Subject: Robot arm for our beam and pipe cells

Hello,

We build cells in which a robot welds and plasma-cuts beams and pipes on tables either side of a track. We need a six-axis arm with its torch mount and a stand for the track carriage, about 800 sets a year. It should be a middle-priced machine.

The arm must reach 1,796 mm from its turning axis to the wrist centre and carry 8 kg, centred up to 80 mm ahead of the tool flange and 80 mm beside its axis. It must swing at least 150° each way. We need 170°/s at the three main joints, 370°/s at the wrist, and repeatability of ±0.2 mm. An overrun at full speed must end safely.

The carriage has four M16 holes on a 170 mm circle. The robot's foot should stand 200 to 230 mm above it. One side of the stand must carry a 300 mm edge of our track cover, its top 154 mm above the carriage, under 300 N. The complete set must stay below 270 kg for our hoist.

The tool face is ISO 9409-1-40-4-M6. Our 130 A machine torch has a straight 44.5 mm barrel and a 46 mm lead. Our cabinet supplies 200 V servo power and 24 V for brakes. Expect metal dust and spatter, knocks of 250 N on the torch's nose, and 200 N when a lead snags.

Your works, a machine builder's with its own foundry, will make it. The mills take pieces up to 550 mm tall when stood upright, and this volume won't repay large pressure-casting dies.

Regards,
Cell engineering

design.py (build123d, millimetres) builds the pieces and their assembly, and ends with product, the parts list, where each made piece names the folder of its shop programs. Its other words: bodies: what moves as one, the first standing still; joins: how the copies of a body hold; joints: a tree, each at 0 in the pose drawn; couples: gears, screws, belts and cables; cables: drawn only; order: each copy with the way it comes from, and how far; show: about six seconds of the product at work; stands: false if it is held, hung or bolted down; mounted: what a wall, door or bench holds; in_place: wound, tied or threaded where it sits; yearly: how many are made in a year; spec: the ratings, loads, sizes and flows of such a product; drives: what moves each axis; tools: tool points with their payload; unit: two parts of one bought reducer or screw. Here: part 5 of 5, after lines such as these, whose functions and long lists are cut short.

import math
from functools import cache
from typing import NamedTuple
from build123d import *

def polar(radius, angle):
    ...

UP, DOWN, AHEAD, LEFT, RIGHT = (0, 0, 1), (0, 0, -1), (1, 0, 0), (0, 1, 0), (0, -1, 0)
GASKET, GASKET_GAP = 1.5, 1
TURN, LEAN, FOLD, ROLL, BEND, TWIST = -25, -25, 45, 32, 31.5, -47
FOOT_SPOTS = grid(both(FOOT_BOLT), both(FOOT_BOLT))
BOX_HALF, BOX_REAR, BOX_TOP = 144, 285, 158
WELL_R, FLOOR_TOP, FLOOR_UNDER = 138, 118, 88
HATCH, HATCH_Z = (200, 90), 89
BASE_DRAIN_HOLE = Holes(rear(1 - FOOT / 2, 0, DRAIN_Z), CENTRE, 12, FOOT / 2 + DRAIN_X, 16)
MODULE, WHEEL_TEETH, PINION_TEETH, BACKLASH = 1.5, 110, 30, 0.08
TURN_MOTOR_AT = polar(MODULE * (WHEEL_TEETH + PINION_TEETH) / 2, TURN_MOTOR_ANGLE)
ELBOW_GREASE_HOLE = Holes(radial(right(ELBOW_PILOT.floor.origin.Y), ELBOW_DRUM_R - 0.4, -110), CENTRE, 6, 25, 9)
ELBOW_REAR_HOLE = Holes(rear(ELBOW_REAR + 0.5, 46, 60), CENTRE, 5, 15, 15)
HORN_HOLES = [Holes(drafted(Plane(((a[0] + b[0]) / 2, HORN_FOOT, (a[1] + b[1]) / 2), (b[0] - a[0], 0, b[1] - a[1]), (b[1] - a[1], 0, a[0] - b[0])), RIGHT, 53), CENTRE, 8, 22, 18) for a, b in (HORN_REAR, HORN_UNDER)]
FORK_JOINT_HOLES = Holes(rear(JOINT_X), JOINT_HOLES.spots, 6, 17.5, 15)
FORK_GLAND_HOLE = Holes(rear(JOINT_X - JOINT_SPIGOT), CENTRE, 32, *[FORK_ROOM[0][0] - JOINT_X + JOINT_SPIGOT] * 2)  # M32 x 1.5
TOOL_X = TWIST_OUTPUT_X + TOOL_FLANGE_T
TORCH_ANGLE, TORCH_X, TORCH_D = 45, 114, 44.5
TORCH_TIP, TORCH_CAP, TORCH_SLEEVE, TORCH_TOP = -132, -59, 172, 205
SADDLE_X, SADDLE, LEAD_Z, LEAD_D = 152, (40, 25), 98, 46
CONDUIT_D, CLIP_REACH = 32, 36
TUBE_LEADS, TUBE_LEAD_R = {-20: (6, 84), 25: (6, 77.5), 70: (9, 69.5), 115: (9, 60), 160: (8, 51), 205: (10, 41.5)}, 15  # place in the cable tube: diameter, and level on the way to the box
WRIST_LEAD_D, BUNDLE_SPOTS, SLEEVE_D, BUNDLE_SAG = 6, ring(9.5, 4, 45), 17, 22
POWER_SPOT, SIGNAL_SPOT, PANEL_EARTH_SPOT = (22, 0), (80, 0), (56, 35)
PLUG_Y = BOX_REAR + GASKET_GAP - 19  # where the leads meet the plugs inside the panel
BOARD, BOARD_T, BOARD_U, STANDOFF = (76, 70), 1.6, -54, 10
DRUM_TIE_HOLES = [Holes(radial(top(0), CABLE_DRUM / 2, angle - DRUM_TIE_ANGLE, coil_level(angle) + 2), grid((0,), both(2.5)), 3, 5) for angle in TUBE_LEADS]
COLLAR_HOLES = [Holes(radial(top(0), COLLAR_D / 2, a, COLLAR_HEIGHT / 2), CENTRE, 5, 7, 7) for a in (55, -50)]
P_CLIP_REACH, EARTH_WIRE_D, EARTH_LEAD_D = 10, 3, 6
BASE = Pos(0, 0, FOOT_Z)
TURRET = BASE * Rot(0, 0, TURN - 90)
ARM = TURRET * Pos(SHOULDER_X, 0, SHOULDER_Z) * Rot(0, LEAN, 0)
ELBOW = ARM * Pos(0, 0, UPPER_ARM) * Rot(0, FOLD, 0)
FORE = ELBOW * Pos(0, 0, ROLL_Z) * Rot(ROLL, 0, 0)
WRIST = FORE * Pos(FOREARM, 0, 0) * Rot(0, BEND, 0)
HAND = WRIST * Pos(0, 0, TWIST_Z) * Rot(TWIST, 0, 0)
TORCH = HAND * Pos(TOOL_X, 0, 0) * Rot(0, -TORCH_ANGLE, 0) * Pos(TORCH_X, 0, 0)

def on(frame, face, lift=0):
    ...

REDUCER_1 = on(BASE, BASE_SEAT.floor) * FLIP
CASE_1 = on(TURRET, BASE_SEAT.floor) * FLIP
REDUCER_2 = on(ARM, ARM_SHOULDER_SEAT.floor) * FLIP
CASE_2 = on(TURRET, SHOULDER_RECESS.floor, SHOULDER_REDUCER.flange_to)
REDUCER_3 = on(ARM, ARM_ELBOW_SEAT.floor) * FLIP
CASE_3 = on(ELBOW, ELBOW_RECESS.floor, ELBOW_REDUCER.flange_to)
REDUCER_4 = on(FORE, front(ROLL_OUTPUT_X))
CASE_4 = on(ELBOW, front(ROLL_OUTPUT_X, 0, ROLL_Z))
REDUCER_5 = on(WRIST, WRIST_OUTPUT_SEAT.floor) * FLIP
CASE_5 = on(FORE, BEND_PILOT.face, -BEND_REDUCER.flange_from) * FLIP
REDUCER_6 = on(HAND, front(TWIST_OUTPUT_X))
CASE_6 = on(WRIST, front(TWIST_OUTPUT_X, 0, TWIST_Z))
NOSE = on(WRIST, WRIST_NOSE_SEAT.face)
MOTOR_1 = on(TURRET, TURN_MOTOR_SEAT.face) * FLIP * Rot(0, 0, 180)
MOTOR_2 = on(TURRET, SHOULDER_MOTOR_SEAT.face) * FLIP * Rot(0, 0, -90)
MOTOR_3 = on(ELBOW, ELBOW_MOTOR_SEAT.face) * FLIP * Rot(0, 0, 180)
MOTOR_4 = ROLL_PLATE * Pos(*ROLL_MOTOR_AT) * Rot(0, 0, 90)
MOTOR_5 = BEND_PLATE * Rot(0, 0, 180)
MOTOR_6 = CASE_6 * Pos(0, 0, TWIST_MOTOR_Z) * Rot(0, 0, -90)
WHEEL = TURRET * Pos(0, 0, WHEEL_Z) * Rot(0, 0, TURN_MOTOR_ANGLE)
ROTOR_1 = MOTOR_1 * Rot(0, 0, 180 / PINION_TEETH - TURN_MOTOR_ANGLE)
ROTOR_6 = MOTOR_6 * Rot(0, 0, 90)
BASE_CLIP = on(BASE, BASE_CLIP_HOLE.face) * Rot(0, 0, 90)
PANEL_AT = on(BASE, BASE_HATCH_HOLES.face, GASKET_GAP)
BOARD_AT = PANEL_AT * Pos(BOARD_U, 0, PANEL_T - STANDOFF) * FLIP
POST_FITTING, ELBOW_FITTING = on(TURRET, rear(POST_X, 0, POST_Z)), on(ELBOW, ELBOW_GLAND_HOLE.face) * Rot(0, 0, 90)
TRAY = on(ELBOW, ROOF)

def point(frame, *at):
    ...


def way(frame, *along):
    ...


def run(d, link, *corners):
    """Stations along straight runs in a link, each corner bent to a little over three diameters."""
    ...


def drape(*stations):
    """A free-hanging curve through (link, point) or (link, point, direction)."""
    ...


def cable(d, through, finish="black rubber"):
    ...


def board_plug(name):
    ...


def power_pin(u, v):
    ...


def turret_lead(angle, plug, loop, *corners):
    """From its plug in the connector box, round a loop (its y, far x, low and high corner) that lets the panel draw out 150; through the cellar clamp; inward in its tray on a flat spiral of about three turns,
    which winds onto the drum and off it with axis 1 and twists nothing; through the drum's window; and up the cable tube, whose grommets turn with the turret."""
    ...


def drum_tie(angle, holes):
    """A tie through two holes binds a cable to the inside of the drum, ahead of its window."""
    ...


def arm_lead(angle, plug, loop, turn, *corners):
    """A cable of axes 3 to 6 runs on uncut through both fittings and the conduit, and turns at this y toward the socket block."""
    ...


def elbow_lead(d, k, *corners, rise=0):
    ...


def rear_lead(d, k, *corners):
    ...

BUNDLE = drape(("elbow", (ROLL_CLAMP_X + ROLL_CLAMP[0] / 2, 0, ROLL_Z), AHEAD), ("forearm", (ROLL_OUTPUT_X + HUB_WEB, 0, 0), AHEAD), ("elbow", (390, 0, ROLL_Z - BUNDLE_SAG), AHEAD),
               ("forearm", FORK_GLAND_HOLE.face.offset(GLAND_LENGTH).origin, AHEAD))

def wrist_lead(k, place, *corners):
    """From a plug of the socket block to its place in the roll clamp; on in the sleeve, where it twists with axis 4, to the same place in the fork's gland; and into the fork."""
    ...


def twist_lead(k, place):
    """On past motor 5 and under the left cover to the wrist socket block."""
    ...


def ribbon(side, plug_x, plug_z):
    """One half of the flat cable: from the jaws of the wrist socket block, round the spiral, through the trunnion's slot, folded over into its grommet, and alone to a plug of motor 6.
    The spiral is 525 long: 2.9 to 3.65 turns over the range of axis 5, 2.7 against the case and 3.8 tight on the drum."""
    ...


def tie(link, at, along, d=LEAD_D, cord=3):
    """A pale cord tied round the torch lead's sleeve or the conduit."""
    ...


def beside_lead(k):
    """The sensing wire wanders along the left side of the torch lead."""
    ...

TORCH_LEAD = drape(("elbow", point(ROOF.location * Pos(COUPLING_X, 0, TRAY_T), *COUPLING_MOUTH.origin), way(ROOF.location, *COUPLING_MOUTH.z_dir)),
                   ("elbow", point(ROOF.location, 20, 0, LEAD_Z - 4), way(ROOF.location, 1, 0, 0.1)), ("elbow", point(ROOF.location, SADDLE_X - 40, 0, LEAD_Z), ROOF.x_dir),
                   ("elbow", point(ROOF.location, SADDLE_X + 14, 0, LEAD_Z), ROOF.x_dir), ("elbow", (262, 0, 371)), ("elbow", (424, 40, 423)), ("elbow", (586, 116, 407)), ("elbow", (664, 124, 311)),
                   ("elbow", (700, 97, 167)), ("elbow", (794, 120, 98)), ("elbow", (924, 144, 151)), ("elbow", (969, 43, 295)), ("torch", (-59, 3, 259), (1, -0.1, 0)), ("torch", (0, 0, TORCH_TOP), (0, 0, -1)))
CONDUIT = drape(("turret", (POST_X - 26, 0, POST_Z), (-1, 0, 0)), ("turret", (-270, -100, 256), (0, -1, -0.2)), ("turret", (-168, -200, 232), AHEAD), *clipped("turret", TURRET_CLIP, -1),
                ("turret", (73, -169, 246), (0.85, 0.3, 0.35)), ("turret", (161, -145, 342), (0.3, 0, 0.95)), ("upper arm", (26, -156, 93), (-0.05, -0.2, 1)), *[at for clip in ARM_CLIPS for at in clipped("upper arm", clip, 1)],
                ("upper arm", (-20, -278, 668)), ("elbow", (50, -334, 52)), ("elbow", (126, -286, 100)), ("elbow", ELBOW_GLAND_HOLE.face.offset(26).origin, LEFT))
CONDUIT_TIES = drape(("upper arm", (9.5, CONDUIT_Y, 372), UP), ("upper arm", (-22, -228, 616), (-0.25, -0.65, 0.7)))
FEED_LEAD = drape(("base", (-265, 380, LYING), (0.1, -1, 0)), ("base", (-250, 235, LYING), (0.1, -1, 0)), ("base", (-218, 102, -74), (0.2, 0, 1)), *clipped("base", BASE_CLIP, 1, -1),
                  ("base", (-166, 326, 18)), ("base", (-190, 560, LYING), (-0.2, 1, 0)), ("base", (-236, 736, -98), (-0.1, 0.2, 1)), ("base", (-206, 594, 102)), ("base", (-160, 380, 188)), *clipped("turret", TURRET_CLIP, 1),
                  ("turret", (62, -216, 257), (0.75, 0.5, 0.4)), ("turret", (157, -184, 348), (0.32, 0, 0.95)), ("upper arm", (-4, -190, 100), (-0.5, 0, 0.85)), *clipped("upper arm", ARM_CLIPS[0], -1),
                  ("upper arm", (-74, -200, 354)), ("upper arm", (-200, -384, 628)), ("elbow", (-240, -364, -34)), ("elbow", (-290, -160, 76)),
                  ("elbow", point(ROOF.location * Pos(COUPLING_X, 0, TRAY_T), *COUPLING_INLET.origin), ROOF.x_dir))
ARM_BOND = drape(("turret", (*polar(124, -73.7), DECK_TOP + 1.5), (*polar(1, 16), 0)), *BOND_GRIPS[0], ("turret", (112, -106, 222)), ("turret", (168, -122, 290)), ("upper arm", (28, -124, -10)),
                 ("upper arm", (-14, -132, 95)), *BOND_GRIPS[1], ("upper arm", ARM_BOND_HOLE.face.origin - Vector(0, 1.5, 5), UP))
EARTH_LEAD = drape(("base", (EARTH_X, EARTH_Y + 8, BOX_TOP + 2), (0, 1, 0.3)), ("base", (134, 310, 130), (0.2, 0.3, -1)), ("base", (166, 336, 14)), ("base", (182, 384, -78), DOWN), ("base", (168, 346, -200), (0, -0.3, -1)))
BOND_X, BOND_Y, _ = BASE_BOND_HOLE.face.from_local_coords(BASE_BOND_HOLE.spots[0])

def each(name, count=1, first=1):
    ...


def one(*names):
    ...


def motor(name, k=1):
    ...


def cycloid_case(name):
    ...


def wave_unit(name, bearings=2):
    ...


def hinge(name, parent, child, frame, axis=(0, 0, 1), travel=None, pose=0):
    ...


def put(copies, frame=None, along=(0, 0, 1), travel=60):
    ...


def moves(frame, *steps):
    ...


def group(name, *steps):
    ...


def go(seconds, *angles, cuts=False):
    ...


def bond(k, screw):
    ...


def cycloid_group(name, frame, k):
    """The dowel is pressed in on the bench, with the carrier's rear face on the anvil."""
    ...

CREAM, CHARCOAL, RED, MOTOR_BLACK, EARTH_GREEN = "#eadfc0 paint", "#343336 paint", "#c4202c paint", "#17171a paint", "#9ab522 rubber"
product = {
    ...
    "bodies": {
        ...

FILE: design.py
        "upper arm": [*one("Upper arm", "Shoulder reducer carrier", "Elbow reducer carrier", "Shoulder stop", "Stop screw"), *each("Shoulder screw", 10), *each("Elbow screw", 9), *each("Link dowel", 2, 2),
                      *each("Arm O ring", 2), *each("Shoulder washer", 10), *each("Elbow washer", 9), "Conduit clip-1", "Feed clip-2", *each("Clip screw", 2), *each("Grease plug", 2),
                      "Earth lock washer-4", "Ring terminal-4", "Bond screw-3", "Bond clip-2", "Bond clip screw-2"],
        "elbow": [*one("Elbow housing", "Elbow O ring", "Motor cover", "Elbow lid", "Lead tray", "Lead saddle", "Cable tie", "Lead coupling", "Roll circular spline", "Roll bearing outer", "Roll belt", "Roll motor plate"),
                  "Conduit fitting-2", *cycloid_case("Elbow"), *motor("Elbow"), *motor("Roll"), *each("Elbow case screw", 12), *each("Elbow motor screw", 4), *each("Motor cover screw", 4),
                  *each("Lid screw", 11), *each("Tray screw", 4), *each("Serrated washer", 4, 3), *each("Saddle screw", 2), *each("Coupling screw", 2), *each("Roll case screw", 8), *each("Elbow buffer", 2),
                  *each("Roll plate screw", 3), *each("Roll motor screw", 4), *each("Coupling nut", 2), *each("Socket block screw", 2), *one("Elbow motor O ring", "Socket block", "Elbow rear screw"),
                  *one("Motor gasket", "Elbow gasket", "Clamp bracket", "Roll clamp"), *each("Clamp bracket screw", 2), *each("Roll clamp screw", 2), *each("Screen washer", 2), "Grease nipple-3", "Roll input bearing-2"],
        "forearm": [*one("Forearm", "Wrist fork", "Roll flexspline", "Roll input bearing", "Roll bearing inner", "Roll hub", "Guard tube", "Bend motor plate", "Bend belt", "Bend circular spline"),
                    *motor("Wrist"), *each("Hub screw", 8), *each("Forearm screw", 16), *each("Forearm washer", 16), *each("Dowel", 2, 2), *each("Side gasket", 2), *each("Side cover", 2), *each("Side cover screw", 14),
                    *one("Fork gland", "Input cap", "Coil case", "Wrist socket block", "Wrist bearing outer"), *each("Coil case screw", 3), *each("Wrist block screw", 2),
                    *each("Bend plate screw", 3), *each("Bend motor screw", 4), *each("Bend case screw", 12), "Input bearing outer-2"],
        "wrist": [*one("Wrist body", "Bend flexspline", "Input bearing outer", "Trunnion", "Trunnion grommet", "Wrist bearing inner", "Wrist nose", "Nose plug", "Twist circular spline", "Wrist gasket", "Wrist lid"),
                  *motor("Wrist", 2), *each("Wrist screw", 8), *each("Wrist washer", 8), *each("Wrist lid screw", 4), *each("Nose screw", 4), *each("Twist motor screw", 4), *each("Twist case screw", 10)],
        "torch": [*one("Tool flange", "Twist flexspline", "Dowel", "Torch bracket", "Centring spigot", "Torch clamp", "Clamp cap", "Torch collar", "Torch barrel", "Torch cap", "Hose clip"),
                  *each("Flange screw", 8), *each("Bracket screw", 4), *each("Clamp screw", 4), *each("Clamp cap screw", 4), *each("Collar screw", 2)],
        "centre gear": [*one("Centre gear", "Turn sun gear"), *each("Centre bearing inner", 2)],
        "turn rotor": one("Main motor rotor", "Key", "Pinion", "Pinion washer", "Pinion screw"),
        "shoulder rotor": ["Main motor rotor-2", "Key-2", "Shoulder input gear-1", "Input gear screw-1"],
        "elbow rotor": ["Elbow motor rotor-1", "Key-3", "Elbow input gear-1", "Input gear screw-2"],
        "roll input": [*one("Roll wave generator", "Roll pulley"), *each("Roll pulley screw", 6)],
        "roll rotor": one("Roll motor rotor", "Roll key", "Roll motor pulley", "Set screw"),
        "bend input": [*one("Bend shaft", "Bend wave generator", "Bend pulley", "Bend pulley washer", "Bend pulley screw"), *each("Bend key", 2), *each("Bend spacer", 2), *each("Input bearing inner", 2)],
        "bend rotor": [*one("Wrist motor rotor", "Wrist key", "Bend motor pulley"), "Set screw-2"],
        "twist rotor": ["Wrist motor rotor-2", "Wrist key-2", "Twist wave generator-1", "Set screw-3"],
    },
    "joins": [
        ["Riser column-1", "Riser sole-1", "weld"], ["Riser top-1", "Riser column-1", "weld"], ["Cover bearer-1", "Riser column-1", "weld"],  # MIG fillets
        ["Bearer post-1", "Cover bearer-1", "weld"], ["Bearer post-1", "Riser sole-1", "weld"],
        ["Turn sun gear-1", "Centre gear-1", "press"], ["Centre bearing inner-1", "Centre gear-1", "press"], ["Centre bearing inner-2", "Centre gear-1", "press"],
        ["Roll bearing inner-1", "Roll hub-1", "press"], ["Wrist bearing inner-1", "Trunnion-1", "press"],  # the standing rings of these four bearings slide in their seats
        ["Trunnion-1", "Wrist body-1", "press"], ["Input bearing outer-1", "Wrist body-1", "press"], ["Input bearing outer-2", "Input cap-1", "press"],
        ["Cable drum-1", "Cable tube-1", "press"], ["Stop collar-1", "Base-1", "glue"],
        ["Tube oil seal-1", "Base-1", "press"], ["Guard tube-1", "Roll hub-1", "press"], ["Centring spigot-1", "Torch bracket-1", "press"],
        *[[dowel, host, "press"] for dowel, host in zip(each("Dowel", 3) + each("Link dowel", 3), one("Tool flange", "Roll hub", "Wrist fork", "Turn reducer carrier", "Shoulder reducer carrier", "Elbow reducer carrier"))],
        *[[grommet, "Cable tube-1", "press"] for grommet in each("Cable grommet", 2)], ["Trunnion grommet-1", "Trunnion-1", "press"], ["Cable tie-1", "Lead saddle-1", "linked"],
        ["Hose clip-1", "Torch barrel-1", "clamp"],
        *[[standoff, "Connector panel-1", "press"] for standoff in each("Standoff", 4)],  # self-clinching
    ],
    "joints": [
        hinge("turn", "base", "turret", REDUCER_1, DOWN, (-170, 170), TURN),  # the lug meets the stop pin at 171 each way
        hinge("shoulder", "turret", "upper arm", REDUCER_2, DOWN, (-90, 155), LEAN),  # buffers at -94 and +157, each with 20 of squeeze before metal meets; the controller keeps the forearm off riser and floor
        hinge("elbow", "upper arm", "elbow", REDUCER_3, DOWN, (-180, 85), FOLD),  # counted from the upper arm; its edges meet the buffers at -182 and +87
        hinge("roll", "elbow", "forearm", REDUCER_4, UP, (-270, 270), ROLL),
        hinge("bend", "forearm", "wrist", REDUCER_5, UP, (-120, 160), BEND),  # the bare flange's range; the controller's tool guard keeps the torch off the forearm, which it can reach beyond 94 either way
        hinge("twist", "wrist", "torch", REDUCER_6, UP, (-400, 400), TWIST),
        hinge("centre gear", "turret", "centre gear", WHEEL),
        hinge("turn rotor", "turret", "turn rotor", MOTOR_1, DOWN),
        hinge("shoulder rotor", "turret", "shoulder rotor", MOTOR_2, DOWN),
        hinge("elbow rotor", "elbow", "elbow rotor", MOTOR_3, DOWN),
        hinge("roll input", "elbow", "roll input", CASE_4),
        hinge("roll rotor", "elbow", "roll rotor", MOTOR_4),
        hinge("bend input", "forearm", "bend input", CASE_5),
        hinge("bend rotor", "forearm", "bend rotor", MOTOR_5, DOWN),
        hinge("twist rotor", "wrist", "twist rotor", MOTOR_6),
    ],
    "couples": [
        {"follows": "centre gear", "drive": "turn", "ratio": -32.54, "between": ["Turn sun gear-1", "Turn reducer carrier-1"], "unit": True},
        {"follows": "turn rotor", "drive": "centre gear", "ratio": -WHEEL_TEETH / PINION_TEETH, "between": ["Pinion-1", "Centre gear-1"]},
        {"follows": "shoulder rotor", "drive": "shoulder", "ratio": 153, "between": ["Shoulder input gear-1", "Shoulder reducer carrier-1"], "unit": True},
        {"follows": "elbow rotor", "drive": "elbow", "ratio": -126, "between": ["Elbow input gear-1", "Elbow reducer carrier-1"], "unit": True},
        {"follows": "roll input", "drive": "roll", "ratio": -50, "between": ["Roll wave generator-1", "Roll flexspline-1"], "unit": True},
        {"follows": "roll rotor", "drive": "roll input", "between": ["Roll motor pulley-1", "Roll pulley-1"], "belt": "Roll belt-1"},
        {"follows": "bend input", "drive": "bend", "ratio": -80, "between": ["Bend wave generator-1", "Bend flexspline-1"], "unit": True},
        {"follows": "bend rotor", "drive": "bend input", "between": ["Bend motor pulley-1", "Bend pulley-1"], "belt": "Bend belt-1"},
        {"follows": "twist rotor", "drive": "twist", "ratio": -50, "between": ["Twist wave generator-1", "Twist flexspline-1"], "unit": True},
    ],
    "drives": [  # motor torque x ratio x efficiency, no more than the reducer bears
        {"joint": "turn", "by": ["Main motor stator-1", "Main motor rotor-1"], "rated": 485, "peak": 1225, "speed": 170, "brake": True},
        {"joint": "shoulder", "by": ["Main motor stator-2", "Main motor rotor-2"], "rated": 660, "peak": 1900, "speed": 170, "brake": True},
        {"joint": "elbow", "by": ["Elbow motor stator-1", "Elbow motor rotor-1"], "rated": 255, "peak": 750, "speed": 175, "brake": True},
        {"joint": "roll", "by": ["Roll motor stator-1", "Roll motor rotor-1"], "rated": 38, "peak": 98, "speed": 370, "brake": True},
        {"joint": "bend", "by": ["Wrist motor stator-1", "Wrist motor rotor-1"], "rated": 23, "peak": 51, "speed": 375, "brake": True},
        {"joint": "twist", "by": ["Wrist motor stator-2", "Wrist motor rotor-2"], "rated": 9, "peak": 23, "speed": 600, "brake": True},
    ],
    "tools": [{"on": "Tool flange-1", "at": point(HAND, TOOL_X, 0, 0), "payload_kg": 8}],

    # The cabinet holds the six amplifiers, the brake relay and the two-channel stop circuit, which drops the servo contactors and the brakes.
    # Rails: 200 V three-phase from each amplifier, and 24 V 3 A from the brake relay, both by Base socket-1: its 40 A poles take motors 1 and 2 and the earth,
    #   its 13 A poles the 12 phases and 4 earth cores of motors 3 to 6 and the 12 brake cores. 5 V 0.8 A for the encoders by Signal socket-1, cable 7 and J1 (18 poles) of the battery board;
    #   3.6 V 0.3 mA backup from the board's lithium cell.
    # Motors and brakes 1 and 2 (9 A, 27 A for under a second; 1.5 mm2): amplifiers 1 and 2, cables 1 and 2. Their encoders: J2 and J3 of the board, cables 4 and 5.
    # Axes 3 to 6: power by cable 3, and encoders from J4 (28 poles) by cable 6. Each has 4 x 6 cores and runs uncut in the conduit (8) to four of the eight sockets under the elbow lid.
    # Motor and brake 3 (4 A, 12 A peak; 0.75 mm2): cable 9, encoder 10. Motor and brake 4 (1.5 A, 4.5 A peak; 0.3 mm2): cable 11, encoder 12.
    # Motors and brakes 5 and 6 (1.1 A, 3.3 A peak; 0.3 mm2): cables 13 and 15, encoders 14 and 16. Unplugged at the block, these four let the forearm or the roll belt come off.
    #   They are torsion cable for 450 degrees each way on 0.5 m, and twist 270 in a sleeve (25) on the 0.58 m between roll clamp and fork gland.
    #   From the wrist socket block, motor 6 and its encoder go on by the two halves (23, 24) of one high-flex flat cable, 2 x 19.
    # Screens: each encoder line is twisted pairs in a screen. The screens run from the shell of Signal socket-1 and two poles of J1 to a seventh pole for each encoder in J2 to J4 and in both socket blocks,
    #   and end on the encoders' frames. They are earthed by the screen nut, by the board's screen track through its four standoffs, and by the frame of the socket block through its serrated washers.
    #   Power cables 1 to 3 have braids of their own, from the shell of Base socket-1 to their motors and to that frame.
    # Earth: wires 20 and 21 from Base socket-1 to the base and the panel; each motor's earth core bonds its link, and wire 22 the upper arm to the turret; serrated washers bond post and tray.
    #   The earth screw outside takes the cell's earth lead (26).
    # Torch: 130 A, pilot arc and air come from the plasma source by lead 19, the lead coupling and lead 17; the work is the return. Wire 18 senses the plate.
    "cables": [
        cable(9, turret_lead(115, power_pin(-6, 6), (212, 107, 58, 144), (-38, 48, 285), (-36, TURN_MOTOR_AT[1], 295), (-36, TURN_MOTOR_AT[1], 347))),
        cable(9, turret_lead(70, power_pin(-6, -4), (202, 112, 37, 163), (54, 34, 275), (160, 34, 275), (160, 99, 314), (160, 144, 314))),
        arm_lead(205, power_pin(6, 6), (232, 115, 54, 149), -35, (72, -32, 76), (46, -29, 97), (0, -29, 97)),
        cable(6, turret_lead(-20, board_plug("J2"), (213, -117, 150, 40), (-17, 60, 400), (-17, 89, 400))),
        cable(6, turret_lead(25, board_plug("J3"), (219, -112, 112, 43), (48, 35, 295), (122, 35, 295), (122, 196, 312), (149, 196, 332))),
        arm_lead(160, board_plug("J4"), (221, 93, 52, 152), -40, (66, -43, 88), (40, -44, 97), (0, -44, 97)),
        cable(7, run(7, "base", *[(SIGNAL_SPOT[0], y, HATCH_Z) for y in (PLUG_Y, 241)], (50, 241, 130), *[(BOARD_U, y, board_plug("J1")[1]) for y in (241, PLUG_Y)])),
        cable(CONDUIT_D, CONDUIT),
        cable(6, rear_lead(6, 1, (-78, 12, 70), (-60, 30, 0), (-60, 60, 0), (-46, 91, 0))),
        cable(4, rear_lead(4, 0, (-90, 0, 80), (-75, 24, 30), (-55, 52, 24), (-48, 100, 24), (-44, 129, 22), (-36, 129, 7))),
        cable(5, elbow_lead(5, 5, (-10, 18, 132), (-10, 18, 113.5))),
        cable(4, elbow_lead(4, 4, (-33, 18, 135.5), (-33, 18, 109))),
        wrist_lead(3, 3, (720, 17, 0), (752, 17, 0)),
        wrist_lead(2, 0, (726, 39, 0), (753, 39, 0)),
        twist_lead(0, 1),
        twist_lead(1, 2),
        cable(LEAD_D, TORCH_LEAD, "#33343c rubber"),
        cable(2.5, [beside_lead(k) for k in range(10)] + drape(("elbow", (882, 156, 64), (1, 0.2, 0.4))) + [beside_lead(k) for k in range(10, len(TORCH_LEAD) - 1)]
              + drape(("torch", (LEAD_D / 2 + 5, 0, TORCH_TOP + 22), (0, -1, -0.5)), ("torch", (22, -70, 140)), ("torch", (18, -66, 50)), ("torch", (4, -42, -20)),
                      ("torch", (0, -TORCH_D / 2 - 6, TORCH_TIP + 43.5), DOWN)), "#c9d2b4 rubber"),
        cable(CONDUIT_D, FEED_LEAD, "#33343c rubber"),
        cable(EARTH_WIRE_D, run(EARTH_WIRE_D, "base", *[(POWER_SPOT[0] + 6, y, HATCH_Z - 9) for y in (PLUG_Y, 252)], (53, 252, 56), (53, 233, 38), (18, 233, 38), (18, 170, 55), (BOND_X, 120, 83), (BOND_X, BOND_Y + 5, FLOOR_UNDER - 1.5)), EARTH_GREEN),
        cable(EARTH_WIRE_D, run(EARTH_WIRE_D, "base", *[(POWER_SPOT[0], y, HATCH_Z - 12) for y in (PLUG_Y, 254)], *[(PANEL_EARTH_SPOT[0] - 6, y, HATCH_Z - PANEL_EARTH_SPOT[1]) for y in (254, BOX_REAR + GASKET_GAP - 1.6)]), EARTH_GREEN),
        cable(EARTH_WIRE_D, ARM_BOND, EARTH_GREEN),
        ribbon(1, 6, 15),
        ribbon(-1, -16, 16),
        cable(SLEEVE_D, BUNDLE, "black plastic"),
        cable(EARTH_LEAD_D, EARTH_LEAD, EARTH_GREEN),
        *[drum_tie(angle, holes) for angle, holes in zip(TUBE_LEADS, DRUM_TIE_HOLES)],
        *[tie(*TORCH_LEAD[k]) for k in (1, 2, 4, 6, 7, 8, 9, 10, 11, 12)],
        *[tie(*station, CONDUIT_D, 2) for station in CONDUIT_TIES],
    ],
    "order": [
        put("Riser sole-1"), put("Riser column-1", BASE), put("Riser top-1", BASE), put("Cover bearer-1", BASE, RIGHT), put("Bearer post-1", BASE, RIGHT), put(each("Packing", 4), BASE),

        group("centre gear", put("Centre gear-1"), put("Turn sun gear-1", BASE, DOWN), put(one("Centre bearing inner", "Centre bearing outer"), BASE, DOWN), put(["Centre bearing inner-2", "Centre bearing outer-2"], BASE)),
        cycloid_group("Turn", CASE_1, 1),
        group("turret", put("Turret-1"), put(["Deck buffer-1", *each("Deck plug", 2)], BASE), put("Shoulder buffer-1", TURRET, AHEAD),
              put("Bearing spring-1", BASE, DOWN, 80), put("@centre gear", BASE, DOWN, 80), put("@turn reducer", BASE, DOWN), put(each("Turn case screw", 8), BASE, DOWN)),
        group("cable tube", put("Cable tube-1"), put("Tube O ring-1", BASE, DOWN, 160)),
        group("panel", put("Connector panel-1"), put([*each("Standoff", 4), "Panel earth screw-1"], PANEL_AT), *bond(2, "Panel earth nut-1"),
              put(one("Base socket", "Controller plug"), PANEL_AT), put(one("Signal socket", "Signal plug"), PANEL_AT),
              put(one("Socket nut", "Screen nut"), PANEL_AT, DOWN), put("Battery board-1", BOARD_AT), put(each("Board screw", 4), BOARD_AT)),
        group("pedestal", put("Base-1"), put([*one("Stop pin", "Earth lug", "Base O ring", "Tube oil seal"), *each("Base plug", 4)], BASE, UP, 130),
              put("Stop pin screw-1", BASE, DOWN), put(one("Stop collar", "Earth screw"), BASE), put("Drain plug-1", on(BASE, BASE_DRAIN_HOLE.face)),
              put("Feed clip-1", BASE_CLIP), put("Clip screw-4", BASE_CLIP), put("@turret", BASE, UP, 90), put(each("Base screw", 9), BASE, DOWN),
              put("@cable tube", BASE, UP, 180), put(each("Tube screw", 4), BASE), put("Cable grommet-2", BASE), put("Cable grommet-1", BASE, DOWN, 130), *bond(1, "Bond screw-1"),
              *[put(copy, BASE, DOWN, 110) for copy in ("Cable drum-1", *each("Low coil tray", 2), *each("High coil tray", 4), "Cellar clamp-1")],  # foot up: each cable is greased and laid into its tray
              put([*each("Coil tray screw", 3), *each("Cellar clamp screw", 2)], BASE, DOWN, 110), put("Panel gasket-1", PANEL_AT), put("@panel", PANEL_AT), put(each("Panel screw", 6), PANEL_AT),
              put("Cellar gasket-1", BASE, DOWN), put("Cellar lid-1", BASE, DOWN), put(each("Cellar screw", 8), BASE, DOWN)),
        put("@pedestal", BASE), *[step for k, (x, y) in enumerate(FOOT_SPOTS, 1) for step in (
            put(f"Foot nut-{k}", BASE, (x, 0, 0)), {"put": [f"Foot washer-{k}"], "path": [[0, 0, 10], [x, 0, 0]]}, {"put": [f"Foot bolt-{k}"], "path": [[0, 0, 85], [x, 0, 0]]})],
        put(one("Grease nipple", "Main motor O ring"), BASE), put(["Grease nipple-2", "Main motor O ring-2"], TURRET, LEFT),
        group("turn motor", put([*motor("Main"), "Main motor rotor-1"]), put("Key-1", ROTOR_1, AHEAD), put("Pinion-1", ROTOR_1), put("Pinion washer-1", ROTOR_1), put("Pinion screw-1", ROTOR_1)),
        put("@turn motor", BASE, UP, 80), put(each("Turn motor screw", 4), BASE),
        put("Lifting plate-1", TURRET, LEFT), put([*each("Lifting plate screw", 2), "Hoist ring-1"], TURRET, LEFT),
        put(one("Harness post", "Outrigger"), BASE), put([*each("Serrated washer", 2), "Conduit clip-2"], BASE), put([*each("Post screw", 2), *each("Outrigger screw", 2), "Clip screw-3"], BASE),
        put("Conduit fitting-1", POST_FITTING), put("Connector nut-1", POST_FITTING, DOWN, 30), *bond(3, "Bond screw-2"), put("Bond clip-1", BASE), put("Bond clip screw-1", BASE),

        cycloid_group("Shoulder", CASE_2, 2), put("@shoulder reducer", CASE_2, UP, 80), put(each("Shoulder case screw", 12), CASE_2),
        group("shoulder motor", put([*motor("Main", 2), "Main motor rotor-2"]), put("Key-2", MOTOR_2, AHEAD), put("Shoulder input gear-1", MOTOR_2), put("Input gear screw-1", MOTOR_2)),
        put("@shoulder motor", MOTOR_2, DOWN, 110), put(each("Shoulder motor screw", 4), MOTOR_2, DOWN),
        group("upper arm", put("Upper arm-1"), put(["Shoulder stop-1", *each("Arm O ring", 2)], ARM, LEFT), put("Stop screw-1", ARM, LEFT),
              put(["Conduit clip-1", "Feed clip-2", *each("Grease plug", 2)], ARM, RIGHT), put(each("Clip screw", 2), ARM, RIGHT), *bond(4, "Bond screw-3"),
              put("Bond clip-2", ARM, RIGHT), put("Bond clip screw-2", ARM, RIGHT)),
        put("@upper arm", ARM, RIGHT), put(each("Shoulder washer", 10), ARM, RIGHT), put(each("Shoulder screw", 10), ARM, RIGHT),

        cycloid_group("Elbow", CASE_3, 3),
        group("elbow motor", put([*motor("Elbow"), "Elbow motor rotor-1"]), put("Key-3", MOTOR_3, AHEAD), put("Elbow input gear-1", MOTOR_3), put("Input gear screw-2", MOTOR_3)),
        group("roll reducer", put(wave_unit("Roll")), put("Roll pulley-1", CASE_4, DOWN), put(each("Roll pulley screw", 6), CASE_4, DOWN)),
        group("roll motor", put("Roll motor plate-1"), put([*motor("Roll"), "Roll motor rotor-1"], MOTOR_4, DOWN), put(each("Roll motor screw", 4), MOTOR_4, DOWN),
              put("Roll key-1", MOTOR_4, AHEAD), put("Roll motor pulley-1", MOTOR_4), put("Set screw-1", MOTOR_4, AHEAD)),
        group("elbow", put("Elbow housing-1"), put("@roll reducer", CASE_4, UP, 130), put(each("Roll case screw", 8), CASE_4, UP, 80),
              {"put": ["Socket block-1"], "path": moves(ELBOW, (0, 14, 0), (0, 0, 120))}, put(each("Screen washer", 2), ELBOW, RIGHT), put([*each("Socket block screw", 2), "Conduit fitting-2"], ELBOW, RIGHT),
              {"put": ["@roll motor"], "path": moves(ELBOW, (-20, 0, 0), (-10, 0, 10), (0, 0, 200))},
              {"put": ["Roll belt-1"], "in_place": "wound"},  # endless: it comes in on the motor's pulley and slides onto the other before the plate is pulled tight
              put(each("Roll plate screw", 3), CASE_4, DOWN, 45),
              {"put": ["Clamp bracket-1"], "path": moves(ELBOW, (0, 14, 0), (0, 0, 90))}, put(each("Clamp bracket screw", 2), ELBOW, RIGHT),
              put("@elbow reducer", CASE_3, UP, 80), put(each("Elbow case screw", 12), CASE_3), put("Elbow motor O ring-1", ELBOW, LEFT, 130),
              put("@elbow motor", MOTOR_3, DOWN, 200), put(each("Elbow motor screw", 4), MOTOR_3, DOWN, 150),
              *[put(copy, on(ELBOW, hole.face)) for copy, hole in zip((*each("Elbow buffer", 2), "Grease nipple-3", "Elbow rear screw-1"), (*HORN_HOLES, ELBOW_GREASE_HOLE, ELBOW_REAR_HOLE))],
              put("Motor gasket-1", ELBOW, LEFT), put("Motor cover-1", ELBOW, LEFT), put(each("Motor cover screw", 4), ELBOW, LEFT)),
        put("@elbow", ARM, LEFT, 90), put(each("Elbow washer", 9), ARM, RIGHT), put(each("Elbow screw", 9), ARM, RIGHT),
        group("roll hub", put("Roll hub-1"), put(one("Roll bearing inner", "Roll bearing outer"), REDUCER_4, DOWN), put(["Guard tube-1", "Dowel-2"], REDUCER_4, UP, 160)),
        put("@roll hub", REDUCER_4, UP, 140), put(each("Hub screw", 8), REDUCER_4, UP, 80),

        group("bend motor", put("Bend motor plate-1"), put([*motor("Wrist"), "Wrist motor rotor-1"], MOTOR_5, DOWN), put(each("Bend motor screw", 4), MOTOR_5, DOWN),
              put("Wrist key-1", MOTOR_5, AHEAD), put("Bend motor pulley-1", MOTOR_5), put("Set screw-2", MOTOR_5, AHEAD)),
        group("bend shaft", put("Bend shaft-1"), put("Bend key-1", CASE_5, AHEAD)),
        group("input cap", put("Input cap-1"), put(["Input bearing inner-2", "Input bearing outer-2"], CASE_5)),
        group("bend reducer", put(wave_unit("Bend", 0)), put("@bend shaft", CASE_5), *[put(copy, CASE_5, DOWN) for copy in ("Bend spacer-1", "@input cap", "Bend spacer-2")],
              put("Bend key-2", CASE_5, AHEAD), *[put(copy, CASE_5, DOWN) for copy in one("Bend pulley", "Bend pulley washer", "Bend pulley screw")]),
        group("twist drive", put("Wrist nose-1"), put([*motor("Wrist", 2), "Wrist motor rotor-2"], NOSE, DOWN), put(each("Twist motor screw", 4), NOSE, DOWN),
              {"put": ["Wrist key-2"], "path": moves(ROTOR_6, (3, 0, 0), (0, 0, 40))},
              put(wave_unit("Twist", 0), NOSE), put(each("Twist case screw", 10), NOSE), put("Set screw-3", CASE_6, AHEAD), put("Nose plug-1", CASE_6, AHEAD)),
        group("wrist body", put("Wrist body-1"), put(one("Input bearing inner", "Input bearing outer"), FORE, RIGHT)),
        group("trunnion", put("Trunnion-1"), put(one("Wrist bearing inner", "Wrist bearing outer"), FORE, RIGHT)),
        group("fork", put("Wrist fork-1"), put(["Fork gland-1", "Dowel-3"], on(FORE, FORK_GLAND_HOLE.face))),
        group("forearm", put("Forearm-1"), put("@fork", FORE, AHEAD), *[put(each(name, 8, 9), on(FORE, FORK_JOINT_HOLES.face), UP, 480) for name in ("Forearm washer", "Forearm screw")],  # on a 500 extension, through the tube
              put("@wrist body", FORE, AHEAD, 120), put("@bend reducer", FORE, RIGHT), put(each("Bend case screw", 12), FORE, RIGHT),
              put(each("Wrist washer", 8), FORE, LEFT, 90), put(each("Wrist screw", 8), FORE, LEFT, 90), put("@trunnion", FORE, LEFT),
              put(one("Trunnion grommet", "Coil case", "Wrist socket block"), FORE, LEFT), put([*each("Coil case screw", 3), *each("Wrist block screw", 2)], FORE, LEFT),
              put("@bend motor", FORE, RIGHT, 120), {"put": ["Bend belt-1"], "in_place": "wound"},  # likewise endless
              put(each("Bend plate screw", 3), FORE, RIGHT), put("@twist drive", NOSE, UP, 110), put(each("Nose screw", 4), NOSE),
              *[{"put": copies, "path": moves(WRIST, (-25, 0, 0)) + moves(FORE, (0, 0, 90))} for copies in (["Wrist gasket-1"], ["Wrist lid-1"], each("Wrist lid screw", 4))],
              *[put(copies, FORE, side) for k, side in enumerate((LEFT, RIGHT)) for copies in (f"Side gasket-{k + 1}", f"Side cover-{k + 1}", each("Side cover screw", 7, 7 * k + 1))]),
        put("@forearm", FORE, AHEAD),
        *[{"put": each(name, 2, 2 * k + 1), "path": moves(FORE, (40, 0, 0), (0, *polar(60, 45 + 90 * k)))} for k in range(4) for name in ("Forearm washer", "Forearm screw")],
        put("Roll clamp-1", ELBOW, UP, 90), put(each("Roll clamp screw", 2), ELBOW, UP, 90), put("Elbow gasket-1", TRAY), put("Elbow lid-1", TRAY), put(each("Lid screw", 11), TRAY),
        group("tool flange", put("Tool flange-1"), put("Dowel-1", REDUCER_6)),  # pressed on the bench, not against the bearing of reducer 6
        put("@tool flange", REDUCER_6), put(each("Flange screw", 8), REDUCER_6),

        group("bracket", put("Torch bracket-1"), put("Centring spigot-1", REDUCER_6, DOWN)),
        put("@bracket", REDUCER_6), put(each("Bracket screw", 4), REDUCER_6), put("Torch clamp-1", TORCH, AHEAD), put(each("Clamp screw", 4), TORCH, AHEAD),
        group("torch", put("Torch barrel-1"), put("Torch collar-1", TORCH, DOWN, 200), put("Torch cap-1", TORCH, DOWN), *[put(f"Collar screw-{k + 1}", on(TORCH, hole.face)) for k, hole in enumerate(COLLAR_HOLES)], put("Hose clip-1", TORCH)),
        put("@torch", TORCH, LEFT), put("Clamp cap-1", TORCH, LEFT), put(each("Clamp cap screw", 4), TORCH, LEFT),
        group("tray", put("Lead tray-1"), put(one("Lead saddle", "Lead coupling"), TRAY), put([*each("Saddle screw", 2), *each("Coupling screw", 2)], TRAY, DOWN), put(each("Coupling nut", 2), TRAY)),
        put("@tray", TRAY), put(each("Serrated washer", 4, 3), TRAY), put(each("Tray screw", 4), TRAY), {"put": ["Cable tie-1"], "in_place": "threaded"},
    ],
    "show": [
        go(0.9, -58, 32, -11, 8, -27, 4),
        go(0.5, -71, 32, -11, 8, -27, 4, cuts=True), go(0.5, -71, 47, -29, 7, -22, 2, cuts=True),
        go(0.5, -59, 47, -29, 7, -22, 2, cuts=True), go(0.5, -58, 32, -11, 8, -27, 4, cuts=True),
        go(0.8, 20, 5, -15, -32, 25, 47), go(0.8, 104, 36, -18, 23, -12, 15),
        go(0.6, 114, 31, -16, 7, -18, 1, cuts=True), go(0.6, 123, 37, -23, -19, -3, -12, cuts=True),
        go(1.2, 0, 0, 0, 0, 0, 0),
    ],
    "stands": False,
    "mounted": ["Riser sole-1"],
    "spec": {"grams": 240000,
             "loads": [{"on": "Tool flange-1", "newtons": 160, "way": list(DOWN), "at": point(HAND, TOOL_X, 0, 0)},  # the payload at 2 g
                       {"on": "Torch cap-1", "newtons": 250, "way": way(TORCH, *AHEAD), "at": point(TORCH, 0, 0, TORCH_TIP + 20)}]},  # a knock on the torch
}
